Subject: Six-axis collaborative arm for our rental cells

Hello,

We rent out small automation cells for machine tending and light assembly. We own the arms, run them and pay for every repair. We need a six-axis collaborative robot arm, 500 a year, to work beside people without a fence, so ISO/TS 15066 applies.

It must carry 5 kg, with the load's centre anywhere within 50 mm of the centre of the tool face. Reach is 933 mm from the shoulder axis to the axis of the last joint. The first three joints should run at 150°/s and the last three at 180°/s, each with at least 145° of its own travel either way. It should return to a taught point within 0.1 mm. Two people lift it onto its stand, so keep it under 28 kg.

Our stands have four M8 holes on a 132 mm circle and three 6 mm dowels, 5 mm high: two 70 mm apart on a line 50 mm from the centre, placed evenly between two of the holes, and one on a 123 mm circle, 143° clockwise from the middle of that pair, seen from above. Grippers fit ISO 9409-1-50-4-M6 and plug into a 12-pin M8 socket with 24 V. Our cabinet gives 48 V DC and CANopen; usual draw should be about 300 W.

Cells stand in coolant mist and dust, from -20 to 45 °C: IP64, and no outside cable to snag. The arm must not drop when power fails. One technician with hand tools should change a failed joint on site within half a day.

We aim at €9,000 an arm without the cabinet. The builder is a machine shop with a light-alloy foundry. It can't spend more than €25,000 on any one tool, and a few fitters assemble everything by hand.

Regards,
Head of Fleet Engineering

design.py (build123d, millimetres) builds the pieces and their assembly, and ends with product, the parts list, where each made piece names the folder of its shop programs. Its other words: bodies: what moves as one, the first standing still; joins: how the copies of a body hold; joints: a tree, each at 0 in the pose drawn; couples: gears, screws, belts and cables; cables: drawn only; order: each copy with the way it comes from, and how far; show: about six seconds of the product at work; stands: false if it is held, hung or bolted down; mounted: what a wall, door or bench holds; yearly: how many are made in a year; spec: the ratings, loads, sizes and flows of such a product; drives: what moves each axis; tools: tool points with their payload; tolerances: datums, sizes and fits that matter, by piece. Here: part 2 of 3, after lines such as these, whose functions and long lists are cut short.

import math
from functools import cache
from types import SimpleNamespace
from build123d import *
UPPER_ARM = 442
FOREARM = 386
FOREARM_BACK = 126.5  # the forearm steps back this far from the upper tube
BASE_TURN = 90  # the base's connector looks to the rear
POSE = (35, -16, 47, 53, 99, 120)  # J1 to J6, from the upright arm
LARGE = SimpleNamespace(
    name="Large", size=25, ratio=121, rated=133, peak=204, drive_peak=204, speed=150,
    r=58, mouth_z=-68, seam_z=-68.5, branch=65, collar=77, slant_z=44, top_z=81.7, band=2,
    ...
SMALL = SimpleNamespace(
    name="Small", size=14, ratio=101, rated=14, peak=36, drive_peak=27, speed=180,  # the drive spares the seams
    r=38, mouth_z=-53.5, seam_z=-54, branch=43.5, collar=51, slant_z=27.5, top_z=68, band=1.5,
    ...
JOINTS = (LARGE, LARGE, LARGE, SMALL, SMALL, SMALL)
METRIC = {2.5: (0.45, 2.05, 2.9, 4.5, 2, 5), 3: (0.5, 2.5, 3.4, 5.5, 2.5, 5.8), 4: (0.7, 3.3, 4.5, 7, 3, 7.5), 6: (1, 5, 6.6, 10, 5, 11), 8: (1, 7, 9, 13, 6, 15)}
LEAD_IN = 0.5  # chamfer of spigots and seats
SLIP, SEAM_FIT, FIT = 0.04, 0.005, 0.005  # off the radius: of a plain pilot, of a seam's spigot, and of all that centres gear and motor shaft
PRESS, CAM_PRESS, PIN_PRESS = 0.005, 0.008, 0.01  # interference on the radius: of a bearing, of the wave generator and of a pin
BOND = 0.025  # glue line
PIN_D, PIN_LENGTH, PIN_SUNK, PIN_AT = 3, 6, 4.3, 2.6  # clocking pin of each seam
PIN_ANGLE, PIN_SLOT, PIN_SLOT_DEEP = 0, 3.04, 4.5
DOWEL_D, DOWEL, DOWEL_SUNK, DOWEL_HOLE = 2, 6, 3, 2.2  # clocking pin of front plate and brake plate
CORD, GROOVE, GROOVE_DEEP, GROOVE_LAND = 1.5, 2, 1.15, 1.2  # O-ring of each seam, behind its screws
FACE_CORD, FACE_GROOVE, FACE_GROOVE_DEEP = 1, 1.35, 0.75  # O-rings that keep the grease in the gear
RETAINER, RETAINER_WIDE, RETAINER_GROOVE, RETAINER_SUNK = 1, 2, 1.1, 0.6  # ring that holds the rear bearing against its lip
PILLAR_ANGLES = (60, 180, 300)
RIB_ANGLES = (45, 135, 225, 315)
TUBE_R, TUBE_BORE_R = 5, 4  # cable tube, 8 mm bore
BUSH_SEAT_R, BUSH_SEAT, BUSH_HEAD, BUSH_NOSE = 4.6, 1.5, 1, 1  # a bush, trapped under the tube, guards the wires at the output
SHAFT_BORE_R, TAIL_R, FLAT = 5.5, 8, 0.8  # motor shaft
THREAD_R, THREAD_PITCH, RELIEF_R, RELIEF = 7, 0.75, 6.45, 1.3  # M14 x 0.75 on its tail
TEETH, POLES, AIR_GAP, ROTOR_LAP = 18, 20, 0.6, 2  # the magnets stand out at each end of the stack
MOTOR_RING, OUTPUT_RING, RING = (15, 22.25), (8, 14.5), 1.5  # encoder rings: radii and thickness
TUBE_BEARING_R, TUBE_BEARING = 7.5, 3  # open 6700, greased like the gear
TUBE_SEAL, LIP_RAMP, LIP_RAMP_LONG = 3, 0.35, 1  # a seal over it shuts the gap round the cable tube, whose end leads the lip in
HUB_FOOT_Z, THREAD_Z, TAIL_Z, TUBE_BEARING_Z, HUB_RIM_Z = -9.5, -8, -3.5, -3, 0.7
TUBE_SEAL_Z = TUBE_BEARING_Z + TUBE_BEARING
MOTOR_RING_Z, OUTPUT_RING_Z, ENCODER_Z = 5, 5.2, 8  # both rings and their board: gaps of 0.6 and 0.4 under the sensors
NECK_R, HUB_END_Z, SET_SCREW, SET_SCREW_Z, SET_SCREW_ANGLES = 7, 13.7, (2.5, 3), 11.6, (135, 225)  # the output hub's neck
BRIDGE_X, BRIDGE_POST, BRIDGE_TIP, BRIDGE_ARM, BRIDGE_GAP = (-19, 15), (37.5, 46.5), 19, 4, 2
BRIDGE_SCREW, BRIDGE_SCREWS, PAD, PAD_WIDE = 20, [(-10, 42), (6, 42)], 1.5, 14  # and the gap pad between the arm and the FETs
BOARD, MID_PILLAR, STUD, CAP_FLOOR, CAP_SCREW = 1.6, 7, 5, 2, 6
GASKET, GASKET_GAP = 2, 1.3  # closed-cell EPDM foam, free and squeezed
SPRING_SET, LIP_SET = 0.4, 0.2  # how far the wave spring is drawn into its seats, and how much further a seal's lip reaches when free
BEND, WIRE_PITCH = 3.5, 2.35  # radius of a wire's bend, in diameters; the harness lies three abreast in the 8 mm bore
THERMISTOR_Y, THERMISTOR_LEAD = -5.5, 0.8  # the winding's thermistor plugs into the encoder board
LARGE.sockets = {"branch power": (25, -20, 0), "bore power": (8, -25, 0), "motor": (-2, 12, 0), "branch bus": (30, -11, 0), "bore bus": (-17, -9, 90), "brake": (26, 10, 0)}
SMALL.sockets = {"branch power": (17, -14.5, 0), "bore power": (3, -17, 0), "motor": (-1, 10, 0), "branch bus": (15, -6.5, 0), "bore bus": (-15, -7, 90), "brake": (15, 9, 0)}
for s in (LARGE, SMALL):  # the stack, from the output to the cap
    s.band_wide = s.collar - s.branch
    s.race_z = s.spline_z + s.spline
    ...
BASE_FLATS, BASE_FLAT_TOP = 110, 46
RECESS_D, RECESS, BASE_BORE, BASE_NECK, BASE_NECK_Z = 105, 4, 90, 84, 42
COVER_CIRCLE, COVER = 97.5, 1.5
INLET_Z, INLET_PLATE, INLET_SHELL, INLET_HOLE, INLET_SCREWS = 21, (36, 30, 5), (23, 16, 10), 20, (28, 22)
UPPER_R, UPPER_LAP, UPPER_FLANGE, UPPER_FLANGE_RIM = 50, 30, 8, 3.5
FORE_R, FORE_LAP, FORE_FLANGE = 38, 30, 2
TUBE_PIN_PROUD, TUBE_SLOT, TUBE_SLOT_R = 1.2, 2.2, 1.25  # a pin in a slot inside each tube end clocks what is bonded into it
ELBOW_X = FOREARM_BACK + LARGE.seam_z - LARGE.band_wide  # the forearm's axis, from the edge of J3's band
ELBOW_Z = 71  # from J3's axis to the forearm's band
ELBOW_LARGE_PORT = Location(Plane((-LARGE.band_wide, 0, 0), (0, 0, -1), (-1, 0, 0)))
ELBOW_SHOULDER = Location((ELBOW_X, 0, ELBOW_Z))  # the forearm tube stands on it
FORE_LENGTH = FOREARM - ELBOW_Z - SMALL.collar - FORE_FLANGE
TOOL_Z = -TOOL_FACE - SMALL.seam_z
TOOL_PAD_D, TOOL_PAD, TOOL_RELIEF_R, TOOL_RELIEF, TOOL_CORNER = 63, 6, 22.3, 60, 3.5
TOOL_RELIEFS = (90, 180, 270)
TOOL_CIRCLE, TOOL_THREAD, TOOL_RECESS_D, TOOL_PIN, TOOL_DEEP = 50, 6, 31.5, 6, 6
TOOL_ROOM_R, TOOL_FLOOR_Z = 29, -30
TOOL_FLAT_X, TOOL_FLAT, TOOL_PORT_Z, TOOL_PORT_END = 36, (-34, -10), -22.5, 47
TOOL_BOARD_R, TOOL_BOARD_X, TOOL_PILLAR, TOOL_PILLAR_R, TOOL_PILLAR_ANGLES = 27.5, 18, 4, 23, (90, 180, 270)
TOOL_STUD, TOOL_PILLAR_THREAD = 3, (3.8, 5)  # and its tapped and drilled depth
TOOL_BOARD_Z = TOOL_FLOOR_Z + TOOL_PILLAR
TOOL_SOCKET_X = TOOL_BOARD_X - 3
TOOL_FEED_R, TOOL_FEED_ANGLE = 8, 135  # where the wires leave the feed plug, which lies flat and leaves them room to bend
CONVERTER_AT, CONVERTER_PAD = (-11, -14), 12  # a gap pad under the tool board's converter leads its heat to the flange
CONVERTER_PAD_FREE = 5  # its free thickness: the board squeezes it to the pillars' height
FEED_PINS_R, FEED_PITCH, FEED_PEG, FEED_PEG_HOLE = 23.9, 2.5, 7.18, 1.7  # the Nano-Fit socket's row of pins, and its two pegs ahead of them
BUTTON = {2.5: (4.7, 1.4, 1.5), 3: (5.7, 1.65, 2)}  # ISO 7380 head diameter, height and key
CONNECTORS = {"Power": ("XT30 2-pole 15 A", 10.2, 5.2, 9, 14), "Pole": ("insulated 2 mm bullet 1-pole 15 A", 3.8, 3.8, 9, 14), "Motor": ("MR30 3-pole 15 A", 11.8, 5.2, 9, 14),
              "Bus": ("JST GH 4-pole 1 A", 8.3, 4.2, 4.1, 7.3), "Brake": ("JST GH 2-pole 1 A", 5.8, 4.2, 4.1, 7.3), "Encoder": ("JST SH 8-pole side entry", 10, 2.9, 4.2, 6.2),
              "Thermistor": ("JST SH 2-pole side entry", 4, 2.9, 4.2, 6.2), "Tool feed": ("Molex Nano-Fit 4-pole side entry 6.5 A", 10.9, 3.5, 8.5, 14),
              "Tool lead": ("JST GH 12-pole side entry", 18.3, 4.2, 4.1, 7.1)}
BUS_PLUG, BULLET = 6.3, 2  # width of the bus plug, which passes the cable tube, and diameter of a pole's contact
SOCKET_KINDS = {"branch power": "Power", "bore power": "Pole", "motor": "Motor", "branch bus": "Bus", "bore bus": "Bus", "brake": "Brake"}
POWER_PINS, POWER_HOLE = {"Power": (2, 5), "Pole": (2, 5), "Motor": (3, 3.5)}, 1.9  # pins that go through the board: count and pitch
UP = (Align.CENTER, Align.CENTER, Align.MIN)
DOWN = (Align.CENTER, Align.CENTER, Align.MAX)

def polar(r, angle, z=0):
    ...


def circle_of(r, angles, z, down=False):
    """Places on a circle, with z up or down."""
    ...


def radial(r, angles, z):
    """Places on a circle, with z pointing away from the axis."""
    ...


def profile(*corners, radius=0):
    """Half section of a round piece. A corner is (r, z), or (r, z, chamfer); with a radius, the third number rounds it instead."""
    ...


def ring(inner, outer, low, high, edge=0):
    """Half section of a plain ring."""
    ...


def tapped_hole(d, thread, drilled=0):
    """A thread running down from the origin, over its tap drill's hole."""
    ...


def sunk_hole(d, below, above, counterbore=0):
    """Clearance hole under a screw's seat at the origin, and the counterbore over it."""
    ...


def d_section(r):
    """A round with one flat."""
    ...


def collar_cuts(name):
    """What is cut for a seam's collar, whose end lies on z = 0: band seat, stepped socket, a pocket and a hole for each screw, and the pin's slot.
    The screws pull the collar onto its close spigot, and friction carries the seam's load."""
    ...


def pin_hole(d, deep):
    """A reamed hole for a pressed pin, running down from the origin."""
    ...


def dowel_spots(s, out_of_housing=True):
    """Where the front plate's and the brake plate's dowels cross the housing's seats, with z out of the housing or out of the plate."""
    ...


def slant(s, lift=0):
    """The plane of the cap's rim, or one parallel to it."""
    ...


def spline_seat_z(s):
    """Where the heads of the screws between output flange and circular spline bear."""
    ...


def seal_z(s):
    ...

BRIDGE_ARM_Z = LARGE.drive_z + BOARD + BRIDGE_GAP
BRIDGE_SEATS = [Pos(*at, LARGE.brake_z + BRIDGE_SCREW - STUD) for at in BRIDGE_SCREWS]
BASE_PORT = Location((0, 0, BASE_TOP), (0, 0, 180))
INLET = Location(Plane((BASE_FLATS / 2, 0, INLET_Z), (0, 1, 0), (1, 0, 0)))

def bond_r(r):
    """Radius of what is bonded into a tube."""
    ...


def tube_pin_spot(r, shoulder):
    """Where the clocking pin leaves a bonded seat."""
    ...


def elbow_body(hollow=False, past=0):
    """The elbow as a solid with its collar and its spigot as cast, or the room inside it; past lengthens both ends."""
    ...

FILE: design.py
def make_elbow():
    """The forearm's root carries all of J3's torque: the tube is bonded over a long spigot of the casting."""
    seat = bond_r(FORE_R)
    with BuildPart() as part:
        add(elbow_body())
        add(elbow_body(hollow=True, past=1), mode=Mode.SUBTRACT)
        with Locations(ELBOW_LARGE_PORT):
            add(collar_cuts("Large"), mode=Mode.SUBTRACT)
        turned = profile((seat, 0), (FORE_R + 1, 0), (FORE_R + 1, FORE_LAP), (seat - LEAD_IN, FORE_LAP), (seat, FORE_LAP - LEAD_IN))
        revolve(ELBOW_SHOULDER * turned, Axis(ELBOW_SHOULDER), mode=Mode.SUBTRACT)
        with Locations(ELBOW_SHOULDER * tube_pin_spot(FORE_R, 0)):
            add(pin_hole(PIN_D, PIN_LENGTH - TUBE_PIN_PROUD), mode=Mode.SUBTRACT)
    return part.part


# ================================================================ Tool flange
TOOL_PORT = Location(Plane((TOOL_FLAT_X, 0, TOOL_PORT_Z), (0, 0, 1), (1, 0, 0)))


def tool_pad():
    """The raised face with its three reliefs."""
    with BuildSketch() as pad:
        Circle(TOOL_PAD_D / 2)
        for way in TOOL_RELIEFS:
            Polygon((0, 0), *[polar(TOOL_PAD_D, way + side * TOOL_RELIEF / 2)[:2] for side in (-1, 1)], align=None, mode=Mode.SUBTRACT)
        Circle(TOOL_RELIEF_R)
        fillet([v for v in pad.vertices() if abs(v.Y) > 1], TOOL_CORNER)
    return pad.sketch


def make_tool_flange():
    s, body = SMALL, TOOL_Z + TOOL_PAD
    with BuildPart() as part:
        revolve(profile((0, body), (s.r, body, LEAD_IN), (s.r, 0), (TOOL_ROOM_R, 0), (TOOL_ROOM_R, TOOL_FLOOR_Z), (0, TOOL_FLOOR_Z)), Axis.Z)
        extrude(Plane.XY.offset(TOOL_Z) * tool_pad(), TOOL_PAD, dir=(0, 0, 1))
        revolve(profile((0, TOOL_Z), (TOOL_RECESS_D / 2 + 0.3, TOOL_Z), (TOOL_RECESS_D / 2, TOOL_Z + 0.3), (TOOL_RECESS_D / 2, TOOL_Z + TOOL_DEEP), (0, TOOL_Z + TOOL_DEEP)), Axis.Z, mode=Mode.SUBTRACT)
        with Locations(*circle_of(TOOL_CIRCLE / 2, RIB_ANGLES, TOOL_Z, down=True)):
            add(tapped_hole(TOOL_THREAD, TOOL_DEEP, TOOL_DEEP + 3), mode=Mode.SUBTRACT)
        with Locations((TOOL_CIRCLE / 2, 0, TOOL_Z)):
            Cylinder(TOOL_PIN / 2, TOOL_DEEP + 0.6, align=UP, mode=Mode.SUBTRACT)
        with Locations(*circle_of(TOOL_PILLAR_R, TOOL_PILLAR_ANGLES, TOOL_FLOOR_Z)):
            add(tapped_hole(2.5, *TOOL_PILLAR_THREAD), mode=Mode.SUBTRACT)
        with Locations((TOOL_FLAT_X, 0, TOOL_FLAT[0])):
            Box(5, 30, TOOL_FLAT[1] - TOOL_FLAT[0], align=(Align.MIN, Align.CENTER, Align.MIN), mode=Mode.SUBTRACT)
        with Locations(TOOL_PORT):
            add(tapped_hole(8, TOOL_FLAT_X - TOOL_ROOM_R + 1), mode=Mode.SUBTRACT)  # M8 x 1
        add(collar_cuts("Small"), mode=Mode.SUBTRACT)
    return part.part


def make_tool_board():
    with BuildPart() as part:
        with BuildSketch():
            Circle(TOOL_BOARD_R)
            with Locations((TOOL_BOARD_X, 0)):
                Rectangle(TOOL_BOARD_R, 2 * TOOL_BOARD_R, align=(Align.MIN, Align.CENTER), mode=Mode.SUBTRACT)
            with Locations(*circle_of(TOOL_PILLAR_R, TOOL_PILLAR_ANGLES, 0)):
                Circle(1.35, mode=Mode.SUBTRACT)
            with Locations(Rot(0, 0, TOOL_FEED_ANGLE) * Pos(FEED_PINS_R - FEED_PEG, 0)), GridLocations(0, 3 * FEED_PITCH, 1, 2):
                Circle(FEED_PEG_HOLE / 2, mode=Mode.SUBTRACT)
        extrude(amount=BOARD)
    return part.part


# ================================================================ Bought: gear, motor and brake
def face_groove(r, z):
    """Section of an O-ring's groove in the face at z."""
    return ring(r - FACE_GROOVE / 2, r + FACE_GROOVE / 2, z - FACE_GROOVE_DEEP, z + FACE_GROOVE_DEEP)


def flexspline(s):
    cup, skin = s.teeth_r - 0.6, s.front_z - 0.4
    with BuildPart() as part:
        revolve(profile((cup, s.cam_z), (s.teeth_r, s.cam_z), (s.teeth_r, skin - 0.6, 1), (s.race_r + 0.5, skin - 0.6), (s.race_r + 0.5, s.hat_z), (s.gear_r - FIT, s.hat_z),
                        (s.gear_r - FIT, s.front_z, LEAD_IN), (s.race_r + 0.5, s.front_z), (s.race_r + 0.5, skin), (cup, skin, 1.3)), Axis.Z)
        revolve(face_groove(s.brim_seal_r, s.front_z), Axis.Z, mode=Mode.SUBTRACT)
        with Locations(*circle_of(s.gear_screw_r, s.gear_angles, s.front_z)):
            Hole(METRIC[s.screw][2] / 2)
    return part.part


def roller_outer_ring(s):
    middle, groove = s.race_z + s.rollers / 2, s.rollers / 6
    with BuildPart() as part:
        revolve(profile((s.race_r + 0.3, s.race_z), (s.gear_r - FIT, s.race_z, 0.3), (s.gear_r - FIT, s.hat_z), (s.race_r + 0.3, s.hat_z),
                        (s.race_r + 0.3, middle + groove), (s.race_r + 0.3 + groove, middle), (s.race_r + 0.3, middle - groove)), Axis.Z)
        with Locations(*circle_of(s.gear_screw_r, s.gear_angles, s.hat_z)):
            Hole(METRIC[s.screw][2] / 2)
    return part.part


def roller_inner_ring(s):
    middle, groove = s.race_z + s.rollers / 2, s.rollers / 6
    with BuildPart() as part:
        revolve(profile((s.teeth_r + 1.2, s.race_z), (s.race_r, s.race_z), (s.race_r, middle - groove - 0.2), (s.race_r + groove + 0.2, middle), (s.race_r, middle + groove + 0.2),
                        (s.race_r, s.hat_z), (s.teeth_r + 1.2, s.hat_z)), Axis.Z)
    return part.part


def circular_spline(s):
    with BuildPart() as part:
        revolve(profile((s.teeth_r + 0.1, s.spline_z), (s.spline_r - FIT, s.spline_z, 0.3), (s.spline_r - FIT, s.race_z), (s.teeth_r + 0.1, s.race_z)), Axis.Z)
        revolve(face_groove(s.spline_seal_r, s.spline_z), Axis.Z, mode=Mode.SUBTRACT)
        with Locations(*circle_of(s.spline_screw_r, s.spline_angles, s.spline_z)):
            Cylinder(s.screw / 2, s.spline, align=UP, mode=Mode.SUBTRACT)
    return part.part


def wave_generator(s):
    with BuildPart() as part:
        revolve(profile((0, s.cam_z), (s.teeth_r - 0.7, s.cam_z, 0.3), (s.teeth_r - 0.7, s.cam_z + s.cam, 0.3), (s.nose_r + 4, s.cam_z + s.cam), (s.nose_r + 4, s.cam_z + s.cam_hub, 0.5), (0, s.cam_z + s.cam_hub)), Axis.Z)
        extrude(Plane.XY.offset(s.cam_z) * d_section(s.nose_r), s.cam_hub, mode=Mode.SUBTRACT)
        with Locations(*circle_of(s.nose_r + 6, (90, 270), s.cam_z)):
            Hole(s.screw / 2)  # threads for a puller
    return part.part


def stator(s):
    """The wound stator: a stack with a coil round each tooth."""
    inner, outer = s.gap_r + 1.3, s.stator_r - s.rim
    wide, middle = 2 * inner * math.tan(math.pi / TEETH) - 0.6, s.stack_z + s.stack / 2
    with BuildPart() as part:
        revolve(ring(s.gap_r, s.stator_r, s.stack_z, s.stack_z + s.stack), Axis.Z)
        with BuildSketch(*[Plane(spot) for spot in radial(inner, [k * 360 / TEETH for k in range(TEETH)], middle)]):
            RectangleRounded(s.stack + 2 * s.winding, wide, wide / 4)
        extrude(amount=outer - inner)
        with Locations((0, 0, middle)), PolarLocations(s.gap_r, TEETH, 180 / TEETH):
            Box(2, 1, s.stack, mode=Mode.SUBTRACT)  # mouths of the slots
    return part.part


def rotor(s):
    low, outer = s.stack_z - ROTOR_LAP, s.gap_r - AIR_GAP
    with BuildPart() as part:
        revolve(ring(s.rotor_r, outer, low, low + s.stack + 2 * ROTOR_LAP), Axis.Z)
        with Locations((0, 0, low)):
            with PolarLocations(outer, POLES):
                Box(outer - s.rotor_r, 0.5, s.stack + 2 * ROTOR_LAP, align=UP, mode=Mode.SUBTRACT)  # between the magnets
    return part.part


def brake_coil_section(s):
    return ring(0.56 * s.brake_r, 0.72 * s.brake_r, 3 * s.brake_leaf + 0.15, s.brake - 2)


def brake_seat_z(s):
    """Where the brake's sunk screws bear, above its foot."""
    return s.brake - s.small_screw - 0.2


def brake_body(s):
    """Friction plate, whose bore centres the brake, three sleeves and the magnet with its springs; z = 0 is the foot."""
    with BuildPart() as part:
        revolve(ring(s.bearing_r, s.brake_r, 0, s.brake_leaf), Axis.Z)
        revolve(ring(max(TAIL_R + 3.2, s.journal_r + 1), s.brake_r, 3 * s.brake_leaf + 0.15, s.brake, edge=0.3), Axis.Z)
        revolve(brake_coil_section(s), Axis.Z, mode=Mode.SUBTRACT)
        with Locations(*circle_of(s.brake_screw_r, PILLAR_ANGLES, 0)):
            Cylinder(s.small_screw / 2 + 1, 3 * s.brake_leaf + 1, align=UP)
        with Locations(*circle_of(s.brake_screw_r, PILLAR_ANGLES, brake_seat_z(s))):
            add(sunk_hole(s.small_screw, s.brake, s.brake), mode=Mode.SUBTRACT)
    return part.part


def brake_coil(s):
    with BuildPart() as part:
        revolve(brake_coil_section(s), Axis.Z)
    return part.part


def brake_armature(s):
    with BuildPart() as part:
        revolve(ring(TAIL_R + 3.2, s.brake_r, 2 * s.brake_leaf, 3 * s.brake_leaf), Axis.Z)
        with Locations(*circle_of(s.brake_screw_r, PILLAR_ANGLES, 0)):
            Hole(s.small_screw / 2 + 1.05)
    return part.part


def brake_disc(s):
    """The disc on its hub, whose foot stands on the rear bearing's inner ring."""
    outer, hub, foot, top = s.brake_screw_r - s.small_screw / 2 - 1.5, TAIL_R + 2.5, s.journal_r + 1.3, s.brake + HUB_FOOT_Z
    with BuildPart() as part:
        revolve(profile((0, -s.lip), (foot, -s.lip), (foot, 0.5), (hub, 0.5), (hub, s.brake_leaf), (outer, s.brake_leaf), (outer, 2 * s.brake_leaf), (hub, 2 * s.brake_leaf), (hub, top), (0, top)), Axis.Z)
        extrude(d_section(TAIL_R), s.brake, both=True, mode=Mode.SUBTRACT)
    return part.part


# ================================================================ Bought: bearings, seals, fasteners and connectors
def bearing_ring(s, outer):
    parting, ball = s.journal_r + 0.32 * (s.bearing_r - s.journal_r), s.bearing / 6
    with BuildPart() as part:
        revolve(ring(parting + 0.25, s.bearing_r, 0, s.bearing, edge=0.3) if outer else ring(s.journal_r, parting, 0, s.bearing), Axis.Z)
        with Locations((0, 0, s.bearing / 2)):
            Torus(parting, ball + 0.03 * outer, mode=Mode.SUBTRACT if outer else Mode.ADD)
    return part.part


def tube_bearing_ring(outer):
    with BuildPart() as part:
        revolve(ring(TUBE_R + 1.25, TUBE_BEARING_R, 0, TUBE_BEARING, edge=0.15) if outer else ring(TUBE_R, TUBE_R + 1, 0, TUBE_BEARING), Axis.Z)
    return part.part


def lip_seal(shaft, seat, wide):
    """Its open side, at z = 0, faces the gear's grease."""
    skin, lip = seat + LIP_SET / 2, shaft - LIP_SET
    with BuildPart() as part:
        revolve(profile((skin, 0, 0.3), (skin, wide), (shaft + 0.6, wide), (lip, wide / 3), (lip, 0.4), (shaft + 1, 0.4),
                        (shaft + 1.3, wide - 1), (seat - 1, wide - 1), (seat - 1, 0)), Axis.Z)
    return part.part


def shaft_seal(s):
    return lip_seal(s.journal_r, s.seal_r, s.seal)


def wave_spring(s):
    sheet, turns = s.bearing_r / 45, [math.radians(10 * k) for k in range(36)]
    wave = (s.spring + SPRING_SET - sheet) / 2
    rims = [Edge.make_spline([(r * math.cos(a), r * math.sin(a), wave + wave * math.cos(3 * a)) for a in turns], periodic=True) for r in (0.83 * s.bearing_r, s.bearing_r - 0.2)]
    with BuildPart() as part:
        extrude(Face.make_surface_from_curves(*rims), amount=sheet, dir=(0, 0, 1))
    return part.part


def circlip(s):
    with BuildPart() as part:
        with BuildSketch():
            with Locations((-0.6, 0)):
                Circle(s.clip_groove_r + 2.1)
            with Locations(*[(s.clip_groove_r + 1.7, side * 2.6) for side in (1, -1)]):
                Circle(1.9)
                Circle(0.85, mode=Mode.SUBTRACT)
            Circle(s.clip_groove_r, mode=Mode.SUBTRACT)
            Rectangle(s.r, 1.2, align=(Align.MIN, Align.CENTER), mode=Mode.SUBTRACT)
        extrude(amount=s.clip)
    return part.part


def retaining_ring(s):
    outer = s.bearing_r + RETAINER_SUNK
    with BuildPart() as part:
        with BuildSketch():
            Circle(outer)
            Circle(outer - RETAINER_WIDE, mode=Mode.SUBTRACT)
            Rectangle(s.r, 4.5, align=(Align.MIN, Align.CENTER), mode=Mode.SUBTRACT)
        extrude(amount=RETAINER)
    return part.part


def make_gap_pad():
    with BuildPart() as part:
        Box(BRIDGE_X[1] - BRIDGE_X[0], PAD_WIDE, PAD, align=(Align.MIN, Align.MIN, Align.MAX))
    return part.part


def make_tool_gap_pad():
    with BuildPart() as part:
        Box(CONVERTER_PAD, CONVERTER_PAD, CONVERTER_PAD_FREE, align=UP)
    return part.part


def encoder_ring(inner, outer):
    with BuildPart() as part:
        revolve(profile((inner + BOND, 0, 0.3), (outer, 0), (outer, RING), (inner + BOND, RING)), Axis.Z)
    return part.part


def cap_screw(d, length):
    """ISO 4762."""
    head, key = METRIC[d][3:5]
    with BuildPart() as part:
        revolve(profile((0, -length), (d / 2, -length, 0.12 * d), (d / 2, 0), (head / 2, 0), (head / 2, d, 0.09 * d), (0, d)), Axis.Z)
        with BuildSketch(Plane.XY.offset(d)):
            RegularPolygon(key / 2, 6, major_radius=False)
        extrude(amount=-0.55 * d, mode=Mode.SUBTRACT)
    return part.part


def button_screw(d, length):
    """ISO 7380."""
    head, high, key = BUTTON[d]
    with BuildPart() as part:
        revolve(profile((0, -length), (d / 2, -length, 0.12 * d), (d / 2, 0), (head / 2, 0), (head / 2, 0.15 * high), (0.42 * head, 0.55 * high), (0.25 * head, high), (0, high)), Axis.Z)
        with BuildSketch(Plane.XY.offset(high)):
            RegularPolygon(key / 2, 6, major_radius=False)
        extrude(amount=-0.65 * high, mode=Mode.SUBTRACT)
    return part.part


def make_set_screw():
    """ISO 4026; z = 0 is its top."""
    d, length = SET_SCREW
    with BuildPart() as part:
        revolve(profile((0, -length), (d / 2, -length, 0.2 * d), (d / 2, 0), (0, 0)), Axis.Z)
        with BuildSketch():
            RegularPolygon(d / 4, 6, major_radius=False)
        extrude(amount=-0.4 * length, mode=Mode.SUBTRACT)
    return part.part


def o_rings(s):
    """A joint's O-rings: the middle of the cord, and its thickness."""
    return {"O-ring": (s.tip_r - CORD / 2, CORD), "slide O-ring": (s.slide_r - CORD / 2, CORD), "spline O-ring": (s.spline_seal_r, FACE_CORD), "brim O-ring": (s.brim_seal_r, FACE_CORD)}


def o_ring(s, what):
    r, cord = o_rings(s)[what]
    with BuildPart() as part:
        Torus(r, cord / 2)
    return part.part


def pin(d, length):
    with BuildPart() as part:
        revolve(ring(0, d / 2, 0, length, edge=0.1 * d), Axis.Z)
    return part.part


def pillar(d, af, length, stud=STUD):
    """Hexagon standoff with a stud below and a thread above."""
    with BuildPart() as part:
        with BuildSketch():
            RegularPolygon(af / 2, 6, major_radius=False, rotation=30)
        extrude(amount=length)
        Cylinder(d / 2, stud, align=DOWN)
        with Locations((0, 0, length)):
            Cylinder(d / 2, pillar_thread(length), align=DOWN, mode=Mode.SUBTRACT)
    return part.part


def pillar_thread(length):
    return min(5, length - 0.5)


def keyed_section(wide, deep):
    """A rectangle with one corner cut off, so that a plug enters one way only."""
    with BuildSketch() as section:
        Rectangle(wide, deep)
        chamfer(section.vertices().sort_by_distance((wide, deep, 0))[0], 0.7)
    return section.sketch


def plug_wide(kind):
    return BUS_PLUG if kind == "Bus" else CONNECTORS[kind][1] - 0.4


def socket(kind):
    wide, deep, high = CONNECTORS[kind][1:4]
    with BuildPart() as part:
        Box(wide, deep, high, align=UP)
        extrude(Plane.XY.offset(1) * keyed_section(plug_wide(kind) - 0.8, deep - 1.2), high, mode=Mode.SUBTRACT)
    return part.part


def plug(kind):
    deep, high, mated = CONNECTORS[kind][2:]
    with BuildPart() as part:
        extrude(Plane.XY.offset(1) * keyed_section(plug_wide(kind) - 0.8, deep - 1.2), high - 1)
        with Locations((0, 0, high)):
            Box(plug_wide(kind), deep - 0.4, mated - high, align=UP)
    return part.part


def make_pole_socket():
    wide, _, high = CONNECTORS["Pole"][1:4]
    with BuildPart() as part:
        revolve(profile((0, 0), (wide / 2, 0), (wide / 2, high), (BULLET / 2, high), (BULLET / 2, 1), (0, 1)), Axis.Z)
    return part.part


def make_pole_plug():
    wide, _, high, mated = CONNECTORS["Pole"][1:]
    with BuildPart() as part:
        revolve(profile((0, 1), (BULLET / 2, 1, 0.3), (BULLET / 2, high), (wide / 2, high), (wide / 2, mated), (0, mated)), Axis.Z)
    return part.part


def make_base_connector():
    with BuildPart() as part:
        with BuildSketch():
            RectangleRounded(*INLET_PLATE[:2], 2)
        extrude(amount=INLET_PLATE[2])
        with BuildSketch(Plane.XY.offset(INLET_PLATE[2])):
            SlotOverall(*INLET_SHELL[:2])
            SlotOverall(INLET_SHELL[0] - 3, INLET_SHELL[1] - 3, mode=Mode.SUBTRACT)
            with GridLocations(4.5, 4.5, 3, 2):
                Circle(0.9)  # contacts
        extrude(amount=INLET_SHELL[2])
        Cylinder(INLET_HOLE / 2 - 0.2, 12, align=DOWN)
        with Locations((0, 0, INLET_PLATE[2] - 3)):
            with GridLocations(*INLET_SCREWS, 2, 2):
                add(sunk_hole(3, 2, 3), mode=Mode.SUBTRACT)
    return part.part


def make_tool_connector():
    end = TOOL_PORT_END - TOOL_FLAT_X
    with BuildPart() as part:
        revolve(profile((0, -8), (4, -8, 0.4), (4, 0), (5, 0), (5, 1.5), (4.4, 1.5), (4.4, 2.5), (5.2, 2.5), (5.2, 6.5), (4.9, 6.5), (4.9, end, 1.8), (0, end)), Axis.Z)
        with Locations((0, 0, 2.5)):
            with PolarLocations(5.2, 24):
                Box(0.5, 0.5, 4, align=UP, mode=Mode.SUBTRACT)  # knurl of its cap
    return part.part


# ================================================================ Where everything stands
LINKS = ("base", "shoulder", "upper arm", "forearm", "wrist 1", "wrist 2", "flange")
BASE = Rot(0, 0, BASE_TURN)
ON_OUTPUT = Pos(0, 0, SMALL.seam_z) * SMALL.port.inverse()  # a wrist housing whose collar sits on the output before it
# FRAMES: each joint's housing; OUTPUTS: its output. J1 and J2 stand on their outputs, the others on their branches.
O1 = BASE * BASE_PORT * Pos(0, 0, -LARGE.seam_z)
F1 = O1 * Rot(0, 0, POSE[0])
O2 = F1 * LARGE.port * Pos(0, 0, -LARGE.seam_z)
F2 = O2 * Rot(0, 0, POSE[1])
F3 = F2 * Pos(UPPER_ARM, 0, 0) * Rot(0, 0, 180)
O3 = F3 * Rot(0, 0, POSE[2])
ELBOW_AT = O3 * Pos(0, 0, LARGE.seam_z) * ELBOW_LARGE_PORT.inverse()
F4 = O3 * Pos(-FOREARM, 0, -FOREARM_BACK) * Rot(180, 0, 0)
O4 = F4 * Rot(0, 0, POSE[3])
F5 = O4 * ON_OUTPUT
O5 = F5 * Rot(0, 0, POSE[4])
F6 = O5 * ON_OUTPUT
O6 = F6 * Rot(0, 0, POSE[5])
TOOL_AT = O6 * Pos(0, 0, SMALL.seam_z)
FRAMES, OUTPUTS = (F1, F2, F3, F4, F5, F6), (O1, O2, O3, O4, O5, O6)
HOUSING_LINK = [LINKS[k] for k in (1, 2, 2, 3, 4, 5)]
OUTPUT_LINK = [LINKS[k] for k in (0, 1, 3, 4, 5, 6)]

PLACES, BODIES, JOINS, COUPLES, DRIVES = {}, {link: [] for link in LINKS}, [], [], []
PLUS, MINUS = (0, 0, 1), (0, 0, -1)


def point(frame, at=(0, 0, 0)):
    return [round(v, 3) for v in (frame * Pos(*at)).position]


def direction(frame, way=PLUS):
    return [round(v, 6) for v in (frame * Pos(*Vector(way).normalized())).position - frame.position]


def place(piece, body, frame, spots=(Pos(0, 0, 0),)):
    """Stands copies of a piece at spots of a frame, and gives their names."""
    names = []
    for spot in spots:
        PLACES.setdefault(piece, []).append(frame * spot)
        names.append(f"{piece}-{len(PLACES[piece])}")
    BODIES.setdefault(body, []).extend(names)
    return names


def join(one, other, how):
    JOINS.append([one[0], other[0], how])


def screws(d, length, body, frame, spots):
    return place(f"Screw M{d}x{length}, thread lock", body, frame, spots)


def step(names, frame=None, way=PLUS, travel=30):
    return {"put": names, "from": direction(frame, way), "travel": travel} if frame else {"put": names}


def group(name, steps, frame, way, travel):
    """Steps that build something aside, and the step that brings it in."""
    return [{"group": name, "steps": steps}, step(["@" + name], frame, way, travel)]


def connector(kind, body, at, board, reach=10):
    """A socket soldered to a board, and its plug, which comes from as far as reach: the step for each. Single poles come as a pair."""
    spots = GridLocations(POWER_PINS[kind][1], 0, POWER_PINS[kind][0], 1).locations if kind == "Pole" else [Location()]
    fixed, free = place(f"{kind} socket", body, at, spots), place(f"{kind} plug", body, at, spots)
    for one, other in zip(fixed, free):
        join([one], board, "solder")
        join([other], [one], "press")  # held by its latch or its contacts' springs
    return step(fixed, at, PLUS, 8), step(free, at, PLUS, reach)


def press_pin(piece, body, mouth, sunk, host):
    """The step that presses a pin into a hole, whose mouth has its z pointing out."""
    pressed = place(piece, body, mouth, [Pos(0, 0, -sunk)])
    join(pressed, host, "press")
    return step(pressed, mouth, PLUS, 12)


def dress_spigot(s, body, port, spigot):
    """Steps that give a spigot its pin and its O-ring."""
    seal = place(f"{s.name} O-ring", body, port, [Pos(0, 0, GROOVE_LAND + GROOVE / 2 - s.spigot)])
    return [press_pin("Seam pin", body, port * radial(s.spigot_r, [PIN_ANGLE], -PIN_AT)[0], PIN_SUNK, spigot), {"put": seal, "in_place": "opened"}]


def put_band(s, body, port, collar):
    cover = place(f"{s.name} band", body, port)
    join(cover, collar, "press")  # stretched on by hand
    return {"put": cover, "in_place": "opened"}


def seam(s, body, port, collar):
    """Steps that close a seam: the radial screws, then the band over them. The fit is degreased, and the screws are tightened
    crosswise in two passes, M4 to 3.6 N m and M3 to 1.7 N m."""
    steps = [step(screws(s.screw, s.seam_screw, body, port, [spot]), port * spot, PLUS, 20) for spot in radial(s.head_r, s.seam_angles, -s.seam_screw_at)]
    return steps + [put_band(s, body, port, collar)]


def socket_spot(s, name):
    x, y, turn = s.sockets[name]
    return Location((x, y, s.drive_z + BOARD), (0, 0, turn))


def encoder_socket_spot(s, under_drive):
    deep, high = CONNECTORS["Encoder"][2:4]
    z = s.drive_z - deep / 2 if under_drive else s.encoder_z + BOARD + deep / 2
    return Location(Plane((0, s.encoder_socket_y + high / 2, z), (-1 if under_drive else 1, 0, 0), (0, -1, 0)))


def thermistor_socket_spot(s):
    deep, _, mated = CONNECTORS["Thermistor"][2:]
    return Location(Plane((s.riser_x - BEND * THERMISTOR_LEAD - mated, THERMISTOR_Y, s.encoder_z + BOARD + deep / 2), (0, 1, 0), (1, 0, 0)))

def joint_module(k):
    """Stands all pieces of joint k. Gives its housing, the steps that build the module, and those that close it once it is on the arm."""
    s, f, o, name = JOINTS[k], FRAMES[k], OUTPUTS[k], f"J{k + 1}"
    fixed, out, fast = HOUSING_LINK[k], OUTPUT_LINK[k], f"{name} rotor"

    def piece(what, body, z=0, frame=f):
        return place(f"{s.name} {what}", body, frame, [Pos(0, 0, z)])

    shell, core = piece("housing", fixed), piece("motor stator", fixed)
    join(core, shell, "glue")
    front_dowel, rear_dowel = (f * spot for spot in dowel_spots(s, out_of_housing=False))
    inners, outers = ([piece(f"bearing {what} ring", body, z) for z in (s.seat_z - s.bearing, s.rear_bearing_z)] for what, body in (("inner", fast), ("outer", fixed)))
    rear, retainer = piece("brake plate", fixed), piece("retaining ring", fixed, s.rear_bearing_z - (RETAINER_GROOVE + RETAINER) / 2)
    join(retainer, rear, "snap")  # wound into its groove
    plate = [step(rear), press_pin("Plate dowel", fixed, rear_dowel, DOWEL_SUNK, rear), step(inners[1] + outers[1], f, MINUS, 20), step(retainer, f, MINUS, 10)]
    steps = [step(shell), step(core, f, MINUS, 90), *group(f"{name} brake plate", plate, f, PLUS, 70),
             step(screws(s.screw, s.plate_screw, fixed, f, circle_of(s.plate_screw_r, RIB_ANGLES, s.brake_z)), f, PLUS, 70)]

    # A mandrel through the shaft's bore guides the magnets into the stator; a sleeve backs the rear inner ring, and an anvil the shaft's tail while the cam is pressed on.
    shaft, magnets = piece("motor shaft", fast), piece("motor rotor", fast)
    join(magnets, shaft, "glue")
    for inner in inners:
        join(inner, shaft, "press")
    steps += group(f"{name} spindle", [step(shaft), step(magnets, f, PLUS, 65), step(inners[0] + outers[0], f, MINUS, 45)], f, MINUS, 110)

    front, seal = piece("front plate", fixed), piece("shaft seal", fixed, seal_z(s))
    join(seal, front, "press")
    plate = [step(front), press_pin("Plate dowel", fixed, front_dowel, DOWEL_SUNK, front), step(seal, f, PLUS, 20), step(piece("wave spring", fixed, s.spring_z - SPRING_SET / 2), f, PLUS, 20)]
    steps += group(f"{name} front plate", plate, f, MINUS, 50)

    # The gear's screws are tightened crosswise while the motor turns slowly, so that the mesh centres itself.
    cam, spline = piece("wave generator", fast), piece("circular spline", out, frame=o)
    gear = piece("flexspline", fixed) + piece("roller bearing outer ring", fixed) + piece("roller bearing inner ring", out, frame=o) + spline + cam
    clip = piece("circlip", fast, s.cam_z - s.clip)
    join(cam, shaft, "press")
    join(clip, shaft, "snap")  # opened with pliers into its groove
    steps += group(f"{name} gear", [step(gear), step(piece("brim O-ring", fixed, s.front_z - FACE_CORD / 2), f, PLUS, 10)], f, MINUS, 50)
    steps += [step(screws(s.screw, s.gear_screw, fixed, f, circle_of(s.gear_screw_r, s.gear_angles, s.race_z, down=True)), f, MINUS, 60), step(clip, f, MINUS, 10),
              step(piece("spline O-ring", out, s.spline_z + FACE_CORD / 2, o), f, MINUS, 10)]

    flange, tube = piece("output flange", out, frame=o), piece("cable tube", out, frame=o)
    join(tube, flange, "glue")
    output = [step(flange), *dress_spigot(s, out, o * Pos(0, 0, s.seam_z), flange), step(place("Cable bush", out, o, [Pos(0, 0, s.bush_z)]), f, PLUS, 20), step(tube, f, PLUS, 20)]
    steps += group(f"{name} output", output, f, MINUS, 140)
    steps += [step(screws(s.screw, s.spline_screw, out, o, circle_of(s.spline_screw_r, s.spline_angles, spline_seat_z(s), down=True)), f, MINUS, 30),
              step(piece("slide O-ring", out, s.seam_z + GROOVE / 2, o), f, MINUS, 20), step(piece("slide ring", out, frame=o), f, MINUS, 20)]

    brake = [copy for what, body in (("body", fixed), ("coil", fixed), ("armature", fixed), ("disc", fast)) for copy in piece(f"brake {what}", body, s.brake_z)]
    steps += [step(brake, f, PLUS, 60), step(screws(s.small_screw, s.brake_screw, fixed, f, circle_of(s.brake_screw_r, PILLAR_ANGLES, s.brake_z + brake_seat_z(s))), f, PLUS, 60)]

    # Both hubs unscrew and the tube slides in its bearing and seal, so that brake, output flange and gear come off for service.
    hub, counter = place("Motor encoder hub", fast, f, [Pos(0, 0, s.hub_z)]), place("Motor encoder ring", fast, f, [Pos(0, 0, s.hub_z + MOTOR_RING_Z)])
    inner, outer = place("Tube bearing inner ring", out, o, [Pos(0, 0, s.hub_z + TUBE_BEARING_Z)]), place("Tube bearing outer ring", fast, f, [Pos(0, 0, s.hub_z + TUBE_BEARING_Z)])
    sleeve, scale = place("Output encoder hub", out, f, [Pos(0, 0, s.hub_z)]), place("Output encoder ring", out, o, [Pos(0, 0, s.hub_z + OUTPUT_RING_Z)])
    lip = place("Tube seal", fast, f, [Pos(0, 0, s.hub_z + TUBE_SEAL_Z)])
    for one, other, how in ((counter, hub, "glue"), (outer, hub, "press"), (lip, hub, "press"), (scale, sleeve, "glue")):
        join(one, other, how)
    steps += group(f"{name} motor encoder", [step(hub), step(counter, f, PLUS, 10), step(inner + outer, f, PLUS, 15), step(lip, f, PLUS, 15)], f, PLUS, 50)
    steps += group(f"{name} output encoder", [step(sleeve), step(scale, f, PLUS, 15)], f, PLUS, 40)

    def pillars(what, z):
        return step(place(f"{s.name} {what} pillar", fixed, f, circle_of(s.pillar_r, PILLAR_ANGLES, z)), f, PLUS, 60)

    reader, drive = piece("encoder board", fixed, s.encoder_z), piece("drive board", fixed, s.drive_z)
    sockets, plugs = zip(*[connector(kind, fixed, f * socket_spot(s, label), drive, 60) for label, kind in SOCKET_KINDS.items()])
    warmth = connector("Thermistor", fixed, f * thermistor_socket_spot(s), reader, 6)
    steps += [pillars("lower", s.brake_z), *group(f"{name} encoder board", [step(reader), warmth[0], *connector("Encoder", fixed, f * encoder_socket_spot(s, False), reader)], f, PLUS, 40),
              pillars("middle", s.encoder_z + BOARD), warmth[1],
              *[step(place("Set screw, thread lock", out, f, [spot]), f * spot, PLUS, 6) for spot in radial(TUBE_R - FIT + SET_SCREW[1], SET_SCREW_ANGLES, s.hub_z + SET_SCREW_Z)],
              *group(f"{name} drive board", [step(drive), *sockets, *connector("Encoder", fixed, f * encoder_socket_spot(s, True), drive)], f, PLUS, 40),
              pillars("upper", s.drive_z + BOARD)]
    if s is LARGE:
        bridge, pad = place("Heat bridge", fixed, f), place("Gap pad", fixed, f, [Pos(BRIDGE_X[0], BRIDGE_TIP, BRIDGE_ARM_Z)])
        join(pad, bridge, "glue")  # self-adhesive
        steps += group(f"{name} heat bridge", [step(bridge), step(pad, f, MINUS, 10)], f, PLUS, 60) + [step(screws(s.small_screw, BRIDGE_SCREW, fixed, f, BRIDGE_SEATS), f, PLUS, 60)]

    grip = place("Cable grip", fixed, f, [Pos(0, 0, s.drive_z + BOARD)])
    join(grip, drive, "press")
    lid, foam = piece("cap", fixed), place(f"{s.name} cap gasket", fixed, f, [Location(slant(s, -GASKET))])
    join(foam, lid, "glue")  # self-adhesive
    closing = [step(grip, f, PLUS, 60), *plugs, *group(f"{name} cap", [step(lid), step(foam, f, MINUS, 20)], f, PLUS, 70),
               step(place(f"Cap screw M{s.small_screw}", fixed, f, circle_of(s.pillar_r, PILLAR_ANGLES, s.boss_z + CAP_FLOOR)), f, PLUS, 30)]
    COUPLES.append({"follows": fast, "drive": name, "ratio": s.ratio * (-1 if k < 2 else 1), "between": cam + spline, "unit": True})
    DRIVES.append({"joint": name, "by": core + magnets, "rated": s.rated, "peak": s.drive_peak, "speed": s.speed, "brake": True})
    return shell, steps, closing


def tube_link(s, r, pipe, end, body, ports, flange):
    """Steps that bond a flange into a tube at each port, clocked by its pin."""
    steps = []
    for port in ports:
        cuff = place(end, body, port)
        join(cuff, pipe, "glue")
        dressing = [step(cuff), press_pin("Seam pin", body, port * tube_pin_spot(r, flange), PIN_LENGTH - TUBE_PIN_PROUD, cuff), *dress_spigot(s, body, port, cuff)]
        steps += group(f"{cuff[0]} with its pins", dressing, port, MINUS, 45)
    return steps


def arm():
    """Stands every piece, and gives the order of assembly: from the base out, and the caps last."""
    shells, modules, closings = zip(*[joint_module(k) for k in range(len(JOINTS))])

    def mount(k, frame, way):
        return group(f"J{k + 1} module", modules[k], frame, way, 40)

    foot, inlet = place("Base", "base", BASE), BASE * INLET
    inlet_screws = [Pos(x * INLET_SCREWS[0] / 2, y * INLET_SCREWS[1] / 2, INLET_PLATE[2] - 3) for x in (1, -1) for y in (1, -1)]
    order = [step(foot), step(place("Base connector", "base", inlet), inlet, PLUS, 20), step(screws(3, 8, "base", inlet, inlet_screws), inlet, PLUS, 20)]
    order += mount(0, F1, PLUS) + seam(LARGE, "base", BASE * BASE_PORT, foot)
    floor = place("Base cover", "base", BASE, [Pos(0, 0, RECESS - COVER)])
    join(floor, foot, "glue")  # bedded in flange sealant once the wires are in the connector; its screws hold it
    order += [step(floor, BASE, MINUS, 15), step(place("Cap screw M3", "base", BASE, circle_of(COVER_CIRCLE / 2, RIB_ANGLES, RECESS - COVER, down=True)), BASE, MINUS, 15)]
    order += mount(1, F2, PLUS) + seam(LARGE, "shoulder", F1 * LARGE.port, shells[0])

    low, high = F2 * LARGE.port, F3 * LARGE.port
    pipe = place("Upper tube", "upper arm", low, [Pos(0, 0, UPPER_FLANGE)])
    order += group("upper tube", [step(pipe), *tube_link(LARGE, UPPER_R, pipe, "Upper tube flange", "upper arm", (low, high), UPPER_FLANGE)], low, PLUS, 30) + seam(LARGE, "upper arm", low, shells[1])
    order += mount(2, low, PLUS) + seam(LARGE, "upper arm", high, shells[2])

    low, high = ELBOW_AT * ELBOW_SHOULDER, F4 * SMALL.port
    bend, pipe = place("Elbow", "forearm", ELBOW_AT), place("Forearm tube", "forearm", low)
    join(pipe, bend, "glue")
    forearm = [step(bend), press_pin("Seam pin", "forearm", low * tube_pin_spot(FORE_R, 0), PIN_LENGTH - TUBE_PIN_PROUD, bend), step(pipe, low, PLUS, 45),
               *tube_link(SMALL, FORE_R, pipe, "Forearm ring", "forearm", [high], FORE_FLANGE), put_band(SMALL, "forearm", low * Pos(0, 0, SMALL.band_wide), pipe)]
    order += group("forearm", forearm, F3, MINUS, 30) + seam(LARGE, "forearm", ELBOW_AT * ELBOW_LARGE_PORT, bend)
    order += mount(3, low, PLUS) + seam(SMALL, "forearm", high, shells[3])
    for k in (4, 5):
        order += mount(k, FRAMES[k - 1], MINUS) + seam(SMALL, HOUSING_LINK[k], FRAMES[k] * SMALL.port, shells[k])

    face, board, top = place("Tool flange", "flange", TOOL_AT), place("Tool board", "flange", TOOL_AT, [Pos(0, 0, TOOL_BOARD_Z)]), TOOL_BOARD_Z + BOARD
    feed = connector("Tool feed", "flange", TOOL_AT * TOOL_FEED, board)
    lead = connector("Tool lead", "flange", TOOL_AT * TOOL_LEAD, board)
    pad = place("Tool gap pad", "flange", TOOL_AT, [Pos(*CONVERTER_AT, TOOL_FLOOR_Z)])
    join(pad, face, "glue")  # self-adhesive
    tool = [step(face), step(pad, TOOL_AT, PLUS, 40), step(place("Tool connector", "flange", TOOL_AT * TOOL_PORT), TOOL_AT * TOOL_PORT, PLUS, 20),
            step(place("Tool board pillar", "flange", TOOL_AT, circle_of(TOOL_PILLAR_R, TOOL_PILLAR_ANGLES, TOOL_FLOOR_Z)), TOOL_AT, PLUS, 40),
            *group("tool board", [step(board), *feed, *lead], TOOL_AT, PLUS, 35),
            step(screws(2.5, 4, "flange", TOOL_AT, circle_of(TOOL_PILLAR_R, TOOL_PILLAR_ANGLES, top)), TOOL_AT, PLUS, 35)]
    order += group("tool flange", tool, F6, MINUS, 30) + seam(SMALL, "flange", TOOL_AT, face)
    return order + [last for closing in closings for last in closing]


TOOL_FEED = Location(Plane(polar(TOOL_FEED_R + CONNECTORS["Tool feed"][4], TOOL_FEED_ANGLE, TOOL_BOARD_Z + BOARD + CONNECTORS["Tool feed"][2] / 2), polar(1, TOOL_FEED_ANGLE + 90), polar(-1, TOOL_FEED_ANGLE)))
TOOL_LEAD = Location(Plane((TOOL_SOCKET_X - CONNECTORS["Tool lead"][3] / 2, 0, TOOL_BOARD_Z + BOARD + CONNECTORS["Tool lead"][2] / 2), (0, 1, 0), (1, 0, 0)))
ORDER = arm()


# ================================================================ Wires
def node(body, frame, at, way):
    return [body, point(frame, at), direction(frame, way)]


def backward(nodes):
    return [[body, at, [-v for v in way]] for body, at, way in reversed(nodes)]


def from_plug(k, label, pin, d, to):
    """Up out of a plug on a drive board, across, and down again at the place to."""
    s, body, f = JOINTS[k], HOUSING_LINK[k], FRAMES[k]
    start = (socket_spot(s, label) * Pos(pin, 0, CONNECTORS[SOCKET_KINDS[label]][4])).position
    end = Vector(*to, start.Z)
    across, r = (end - start).normalized(), min(BEND * d, (end - start).length / 2)
    crest = [start + across * r, end - across * r] if (end - start).length > 2 * r + 1 else [(start + end) / 2]
    return [node(body, f, start, PLUS), *[node(body, f, p + Vector(0, 0, r), across) for p in crest], node(body, f, end, MINUS)]


def through_bore(k, label, pin, d, y):
    """From a plug through the cable tube and out of the output flange."""
    s = JOINTS[k]
    return [*from_plug(k, f"bore {label}", pin, d, (0, y)), node(HOUSING_LINK[k], FRAMES[k], (0, y, s.tube_end_z - 1), MINUS), node(OUTPUT_LINK[k], OUTPUTS[k], (0, y, s.bush_z - BUSH_SEAT - BUSH_NOSE), MINUS)]


def through_branch(k, label, pin, d, y):
    """From a plug down past the boards and the motor, and out into the branch."""
    s, body, f, r = JOINTS[k], HOUSING_LINK[k], FRAMES[k], BEND * d
    return [*from_plug(k, f"branch {label}", pin, d, (s.wire_x, y)), node(body, f, (s.wire_x, y, r), MINUS), node(body, f, (s.wire_x + r, y, 0), (1, 0, 0))]


def harness():
    """Plus, minus and the bus cable from the base's connector through every drive board to the tool board."""
    wires = []
    for label, pin, y, tool_pin, finish in (("power", -2.5, -WIRE_PITCH, 3.75, "red plastic"), ("power", 2.5, 0, 1.25, "black plastic"), ("bus", 0, WIRE_PITCH, -2.5, "green plastic")):
        thick, thin, last = (2.2, 1.6, 1.5) if label == "power" else (2.4, 2.4, 1.8)
        inlet = [node("base", BASE, (BASE_FLATS / 2 - 12, -y, INLET_Z), (-1, 0, 0)), node("base", BASE, (20, -y, INLET_Z), (-1, 0, 0)), node("base", BASE, (0, -y, INLET_Z + 20), PLUS)]
        elbow = [node("forearm", ELBOW_AT, (0, -y, 0), (1, 0, 0)), node("forearm", ELBOW_AT, (ELBOW_X, -y, ELBOW_X), PLUS), node("forearm", ELBOW_AT, (ELBOW_X, -y, ELBOW_Z + FORE_LENGTH - FORE_LAP), PLUS)]
        tool = [node("flange", TOOL_AT, (0, y, TOOL_FEED.position.Z + TOOL_FEED_R), MINUS), node("flange", TOOL_AT * TOOL_FEED, (tool_pin, 0, CONNECTORS["Tool feed"][4]), MINUS)]
        bore, branch = (lambda k, d: through_bore(k, label, pin, d, y)), (lambda k, d, side=-1: through_branch(k, label, pin, d, side * y))
        for d, nodes in ((thick, inlet + backward(bore(0, thick))), (thick, branch(0, thick) + backward(bore(1, thick))), (thick, branch(1, thick, 1) + backward(branch(2, thick))),
                         (thick, bore(2, thick) + elbow + backward(branch(3, thick))), (thin, bore(3, thin) + backward(branch(4, thin))),
                         (thin, bore(4, thin) + backward(branch(5, thin))), (last, bore(5, last) + tool)):
            wires.append({"d": d, "finish": finish, "through": nodes})
    lead_end = TOOL_LEAD * Pos(0, 0, CONNECTORS["Tool lead"][4])
    wires.append({"d": 1, "finish": "grey plastic", "through": [node("flange", TOOL_AT, lead_end.position, (1, 0, 0)), node("flange", TOOL_AT, (TOOL_FLAT_X - 8, 0, TOOL_PORT_Z), (1, 0, 0))]})
    return wires


def joint_leads(k):
    """Three motor phases, the winding's thermistor, two brake leads and the encoder's ribbon."""
    s, body, f, wires = JOINTS[k], HOUSING_LINK[k], FRAMES[k], []
    root = s.stack_z + s.stack + s.winding

    def to_winding(y):
        x = math.sqrt(s.lead_r ** 2 - y ** 2)
        return [node(body, f, (s.riser_x, y, s.brake_z), MINUS), node(body, f, ((s.riser_x + x) / 2, y, (s.brake_z + root) / 2), (2 * (x - s.riser_x), 0, root - s.brake_z)), node(body, f, (x, y, root), MINUS)]

    for n, finish in ((-1, "yellow plastic"), (0, "blue plastic"), (1, "brown plastic")):
        y = n * (s.lead + 0.3)
        wires.append({"d": s.lead, "finish": finish, "through": from_plug(k, "motor", 3.5 * n, s.lead, (s.riser_x, y)) + to_winding(y)})
    start = (thermistor_socket_spot(s) * Pos(0, 0, CONNECTORS["Thermistor"][4])).position
    over_edge = [node(body, f, start, (1, 0, 0)), node(body, f, (s.riser_x, THERMISTOR_Y, start.Z - BEND * THERMISTOR_LEAD), MINUS)]
    wires.append({"d": THERMISTOR_LEAD, "finish": "white plastic", "through": over_edge + to_winding(THERMISTOR_Y)})
    for pin, y, finish in ((-0.6, 5, "red plastic"), (0.6, 6.2, "black plastic")):
        rim, z = math.sqrt(s.brake_r ** 2 - y ** 2), s.hub_z - 4
        wires.append({"d": 1, "finish": finish, "through": [*from_plug(k, "brake", pin, 1, (rim + BEND, y)), node(body, f, (rim + BEND, y, z + BEND), MINUS), node(body, f, (rim, y, z), (-1, 0, 0))]})
    low, high = [(encoder_socket_spot(s, under) * Pos(0, 0, CONNECTORS["Encoder"][4])).position for under in (False, True)]
    crest = (low + high) / 2 - Vector(0, (high.Z - low.Z) / 2, 0)
    wires.append({"d": 0.6, "finish": "grey plastic", "through": [node(body, f, low, (0, -1, 0)), node(body, f, crest, PLUS), node(body, f, high, (0, 1, 0))]})
    return wires


# ================================================================ Parts list
def thread(d, start, end, male=False, pitch=None):
    return {"male": male, "d": d, "pitch": pitch or METRIC[d][0], "from": [round(v, 3) for v in start], "to": [round(v, 3) for v in end]}


def tail_thread(top, male):
    """The thread between the motor shaft and its encoder hub; top is the brake's top."""
    return [thread(2 * THREAD_R, (0, 0, top + TAIL_Z), (0, 0, top + THREAD_Z + (RELIEF - 0.2 if male else 0)), male, THREAD_PITCH)]


def made(name, material, finish, **more):
    return {name: {"folder": name.lower().replace(" ", "_"), "material": material, "finish": finish, **more}}


def bought(name, unit, material, finish, grams, **more):
    return {name: {"bought": unit, "material": material, "finish": finish, "grams": grams, **more}}


def bought_pillar(name, d, af, length, stud=STUD):
    threads = [thread(d, (0, 0, -0.5), (0, 0, -stud), male=True), thread(d, (0, 0, length), (0, 0, length - pillar_thread(length)))]
    return bought(name, f"male-female hexagon standoff M{d} x {length:g} + {stud}, {af} across flats, brass, with a locking patch", "brass", "brass", round(0.0068 * af * af * length, 1), threads=threads)


def pillar_lengths(s):
    return {"lower": s.encoder_z - s.brake_z, "middle": MID_PILLAR, "upper": s.top_pillar}


def joint_pieces(s, motor, brake, bearing, grams):
    n, alloy = s.name, "aluminium 6061-T6"
    gear = f"strain wave reducer, hat unit {s.size} with sealed crossed roller bearing, {s.ratio} to 1, {s.peak} N m repeated peak"
    holes = [thread(s.screw, polar(s.spline_screw_r, a, s.spline_z), polar(s.spline_screw_r, a, s.race_z)) for a in s.spline_angles]
    entries = [
        made(f"{n} housing", "aluminium A356", "#e2591e paint"), made(f"{n} cap", "PC-ABS", "#161616 plastic"), made(f"{n} cap gasket", "foam", "black rubber"),
        made(f"{n} band", "rubber EPDM", "black rubber"), made(f"{n} output flange", "aluminium 7075-T6", "aluminium"), made(f"{n} slide ring", "PTFE", "white plastic"),
        made(f"{n} front plate", alloy, "aluminium"), made(f"{n} motor shaft", "alloy steel 42CrMo4", "bright steel", threads=tail_thread(s.hub_z, True)), made(f"{n} brake plate", alloy, "aluminium"),
        made(f"{n} cable tube", "stainless steel 420", "stainless steel"), made(f"{n} encoder board", "FR4", "green"), made(f"{n} drive board", "FR4", "green"),
        bought(f"{n} flexspline", gear, "alloy steel", "bright steel", grams[0]), bought(f"{n} roller bearing outer ring", gear, "bearing steel", "grey steel", grams[1]),
        bought(f"{n} roller bearing inner ring", gear, "bearing steel", "bright steel", grams[2]), bought(f"{n} circular spline", gear, "ductile iron", "grey steel", grams[3], threads=holes),
        bought(f"{n} wave generator", gear, "bearing steel", "bright steel", grams[4]),
        bought(f"{n} motor stator", motor, "laminated silicon steel, wound with copper", "copper", grams[5], inside="steel"),
        bought(f"{n} motor rotor", motor, "steel ring with neodymium magnets", "nickel", grams[6]),
        bought(f"{n} brake body", brake, "mild steel S235", "zinc steel", grams[7]), bought(f"{n} brake coil", brake, "copper, potted", "copper", grams[8]),
        bought(f"{n} brake armature", brake, "mild steel S235", "grey steel", grams[9]), bought(f"{n} brake disc", brake, "steel hub, disc with linings", "black linings", grams[10]),
        {f"{n} bearing inner ring": {"bought": bearing}, f"{n} bearing outer ring": {"bought": bearing}},
        bought(f"{n} shaft seal", f"rotary shaft seal {2 * s.journal_r:g} x {2 * s.seal_r:g} x {s.seal}, type G, nbr", "rubber NBR", "black rubber", s.seal - 1),
        bought(f"{n} wave spring", f"wave spring washer for a {2 * s.bearing_r:g} mm bearing seat, {s.spring_free} high when free, {3 * s.bearing_r:.0f} N at {s.spring}", "spring steel", "bright steel",
               round(s.bearing_r ** 3 / 6400, 1), flexible=True),
        bought(f"{n} circlip", f"shaft circlip DIN 471 {2 * s.nose_r:g} x {s.clip}", "spring steel", "blackened steel", s.clip, flexible=True),
        bought(f"{n} retaining ring", f"spiral retaining ring for a {2 * s.bearing_r:g} mm bore, {RETAINER} thick", "spring steel", "blackened steel", round(s.bearing_r / 11, 1), flexible=True),
        {f"{n} {what}": {"bought": f"ORING {2 * r - cord:g}x{cord}"} for what, (r, cord) in o_rings(s).items()},
        *[bought_pillar(f"{n} {what} pillar", s.small_screw, s.pillar_af, length) for what, length in pillar_lengths(s).items()]]
    return {name: entry for some in entries for name, entry in some.items()}


SCREWS = [(4, 12), (4, 16), (4, 35), (3, 8), (3, 12), (3, 20), (3, 25), (2.5, 4), (2.5, 16)]
PIECES = {
    **made("Base", "aluminium 6061-T6", "aluminium"), **made("Base cover", "aluminium 5052-H32", "aluminium"),
    **made("Upper tube", "aluminium 6061-T6", "aluminium"), **made("Upper tube flange", "aluminium 6061-T6", "aluminium"), **made("Elbow", "aluminium A356", "polished aluminium"),
    **made("Forearm tube", "aluminium 6061-T6", "aluminium"), **made("Forearm ring", "aluminium 6061-T6", "aluminium"),
    **made("Tool flange", "aluminium 6061-T6", "aluminium"), **made("Tool board", "FR4", "green"),
    **made("Motor encoder hub", "aluminium 6061-T6", "aluminium", threads=tail_thread(0, False)), **made("Output encoder hub", "aluminium 6061-T6", "aluminium"),
    **made("Heat bridge", "aluminium 6063-T6", "aluminium"),
    **bought("Gap pad", f"insulating thermal gap pad {BRIDGE_X[1] - BRIDGE_X[0]} x {PAD_WIDE} x {PAD}, 6 W/m K, self-adhesive", "silicone", "grey rubber", 2),
    **bought("Tool gap pad", f"soft insulating thermal gap pad {CONVERTER_PAD} x {CONVERTER_PAD} x {CONVERTER_PAD_FREE}, 6 W/m K, self-adhesive", "silicone", "grey rubber", 2),
    **made("Cable bush", "acetal (POM)", "white plastic"), **made("Cable grip", "rubber EPDM", "black rubber"),
    **joint_pieces(LARGE, "frameless torque motor 85 x 23, bore 51, 2.4 N m, 48 V, wound for 3100 rpm, with a thermistor", "spring-applied brake 2.5 N m, 24 V, 11 W, 71 x 17", "BEARING 6805",
                   (130, 480, 330, 220, 200, 490, 185, 270, 50, 65, 30)),
    **joint_pieces(SMALL, "frameless torque motor 50 x 14, bore 26, 0.42 N m, 48 V, with a thermistor", "spring-applied brake 0.6 N m, 24 V, 7 W, 48 x 14", "BEARING 6803",
                   (47, 165, 90, 50, 50, 112, 49, 85, 18, 20, 12)),
    **bought("Motor encoder ring", "absolute nonius encoder ring 44.5 x 30, axial, 32 and 31 pole pairs, poles of 2 mm", "magnetic rubber on steel", "dark grey plastic", 7),
    **bought("Output encoder ring", "absolute nonius encoder ring 29 x 16, axial, 32 and 31 pole pairs, poles of 1.28 mm", "magnetic rubber on steel", "dark grey plastic", 4),
    **bought("Tube bearing inner ring", "open ball bearing 6700, 10 x 15 x 3", "bearing steel", "bright steel", 0.6),
    **bought("Tube bearing outer ring", "open ball bearing 6700, 10 x 15 x 3", "bearing steel", "bright steel", 0.9),
    **bought("Tube seal", f"rotary shaft seal {2 * TUBE_R:g} x {2 * TUBE_BEARING_R:g} x {TUBE_SEAL}, one lip without spring, nbr", "rubber NBR", "black rubber", 0.6),
    **bought("Base connector", "sealed flange connector, 6 pins, 60 V, 25 A", "plated brass", "nickel", 45),
    **bought("Tool connector", "circular connector M8, 12 pins, panel, 30 V, with its cap", "plated brass", "nickel", 7, threads=[thread(8, (0, 0, 0), (0, 0, -8), male=True)]),
    **bought_pillar("Tool board pillar", 2.5, 5, TOOL_PILLAR, TOOL_STUD),
    "Seam pin": {"bought": f"ISO2338 {PIN_D}x{PIN_LENGTH}"}, "Plate dowel": {"bought": f"ISO2338 {DOWEL_D}x{DOWEL}"},
    "Set screw, thread lock": {"bought": "ISO4026 M{}x{}".format(*SET_SCREW)},
    **{f"Screw M{d}x{length}, thread lock": {"bought": f"ISO4762 M{d}x{length} 10.9", "finish": "zinc steel"} for d, length in SCREWS},
}
for d in BUTTON:
    PIECES |= bought(f"Cap screw M{d}", f"sealing button head screw M{d} x {CAP_SCREW}, with captive O-ring and nylon patch", "stainless steel", "blackened steel", round(d * d / 18, 1),
                     threads=[thread(d, (0, 0, 0), (0, 0, -CAP_SCREW), male=True)])
for kind, (unit, wide, deep, high, _) in CONNECTORS.items():
    colour, grams = "yellow plastic" if kind in POWER_PINS else "white plastic", round(wide * deep * high / 500, 1)
    PIECES |= bought(f"{kind} socket", f"{unit} board socket", "PA6", colour, grams) | bought(f"{kind} plug", f"{unit} keyed cable plug", "PA6", colour, grams)


def fit(r, z, size, frame=Location(), **more):
    """The tolerance of a round face."""
    return {"at": point(frame, (0, r, z)), "size": size, **more}


def limits(*features, datums=()):
    return {"general": "ISO 2768-mK", "features": list(features), **({"datums": [point(Location(), at) for at in datums]} if datums else {})}


def socket_fit(s, port=Location()):
    return fit(s.spigot_r, -1.5, "H6", port)


def spigot_fit(s, shoulder=0):
    return fit(s.spigot_r - SEAM_FIT, shoulder - 1.5, "h6")


def joint_limits(s):
    """The faces that keep the motor shaft in line with the gear are finished in one set-up each."""
    n, seat, journal = s.name, s.bearing_r + FIT, s.journal_r + PRESS
    bore, rim, pilot = (s.gear_r, s.front_z), (s.gear_r - FIT, s.seat_z - 1.5), (s.shoulder_r - FIT, s.rear_z - 0.6)
    return {f"{n} housing": limits(fit(*bore, "H6"), fit(s.shoulder_r, s.rear_z - 0.6, "H6", position=0.035), socket_fit(s, s.port), datums=[(0, s.stator_r + 3, s.seat_z), (0, *bore)]),
            f"{n} front plate": limits(fit(*rim, "h6"), fit(seat, s.seat_z - 2, "H6", position=0.025), datums=[(0, s.stator_r + 3, s.seat_z), (0, *rim)]),
            f"{n} brake plate": limits(fit(*pilot, "h6"), fit(seat, s.rear_bearing_z + 2, "H6", position=0.025), datums=[(0, s.plate_r - 1, s.rear_z), (0, *pilot)]),
            f"{n} motor shaft": limits(fit(journal, s.seat_z - 2, "h5"), fit(journal, s.rear_bearing_z + 2, "h5"), fit(s.nose_r + CAM_PRESS, s.cam_z + 3, "h5", position=0.01),
                                       fit(TAIL_R - 0.01, s.hub_z + HUB_FOOT_Z + 1, "h7")),
            f"{n} output flange": limits(fit(s.spline_r, s.spline_z + 0.6, "H7"), spigot_fit(s, s.seam_z))}


TOLERANCES = joint_limits(LARGE) | joint_limits(SMALL) | {
    "Tool flange": limits(socket_fit(SMALL), *[{"at": (x, 0, TOOL_Z + TOOL_DEEP / 2), "size": "H7"} for x in (TOOL_RECESS_D / 2, TOOL_CIRCLE / 2)]),
    "Base": limits(socket_fit(LARGE, BASE_PORT), fit(RECESS_D / 2, RECESS / 2, [0, 0.04])), "Elbow": limits(socket_fit(LARGE, ELBOW_LARGE_PORT)),
    "Upper tube flange": limits(spigot_fit(LARGE)), "Forearm ring": limits(spigot_fit(SMALL)),
    "Motor encoder hub": limits(fit(TUBE_BEARING_R - PRESS, TUBE_BEARING_Z + TUBE_BEARING / 2, "H6"), fit(TAIL_R, HUB_FOOT_Z + 1, "H7"))}


def copies(piece, part):
    return [at * part for at in PLACES[piece]]
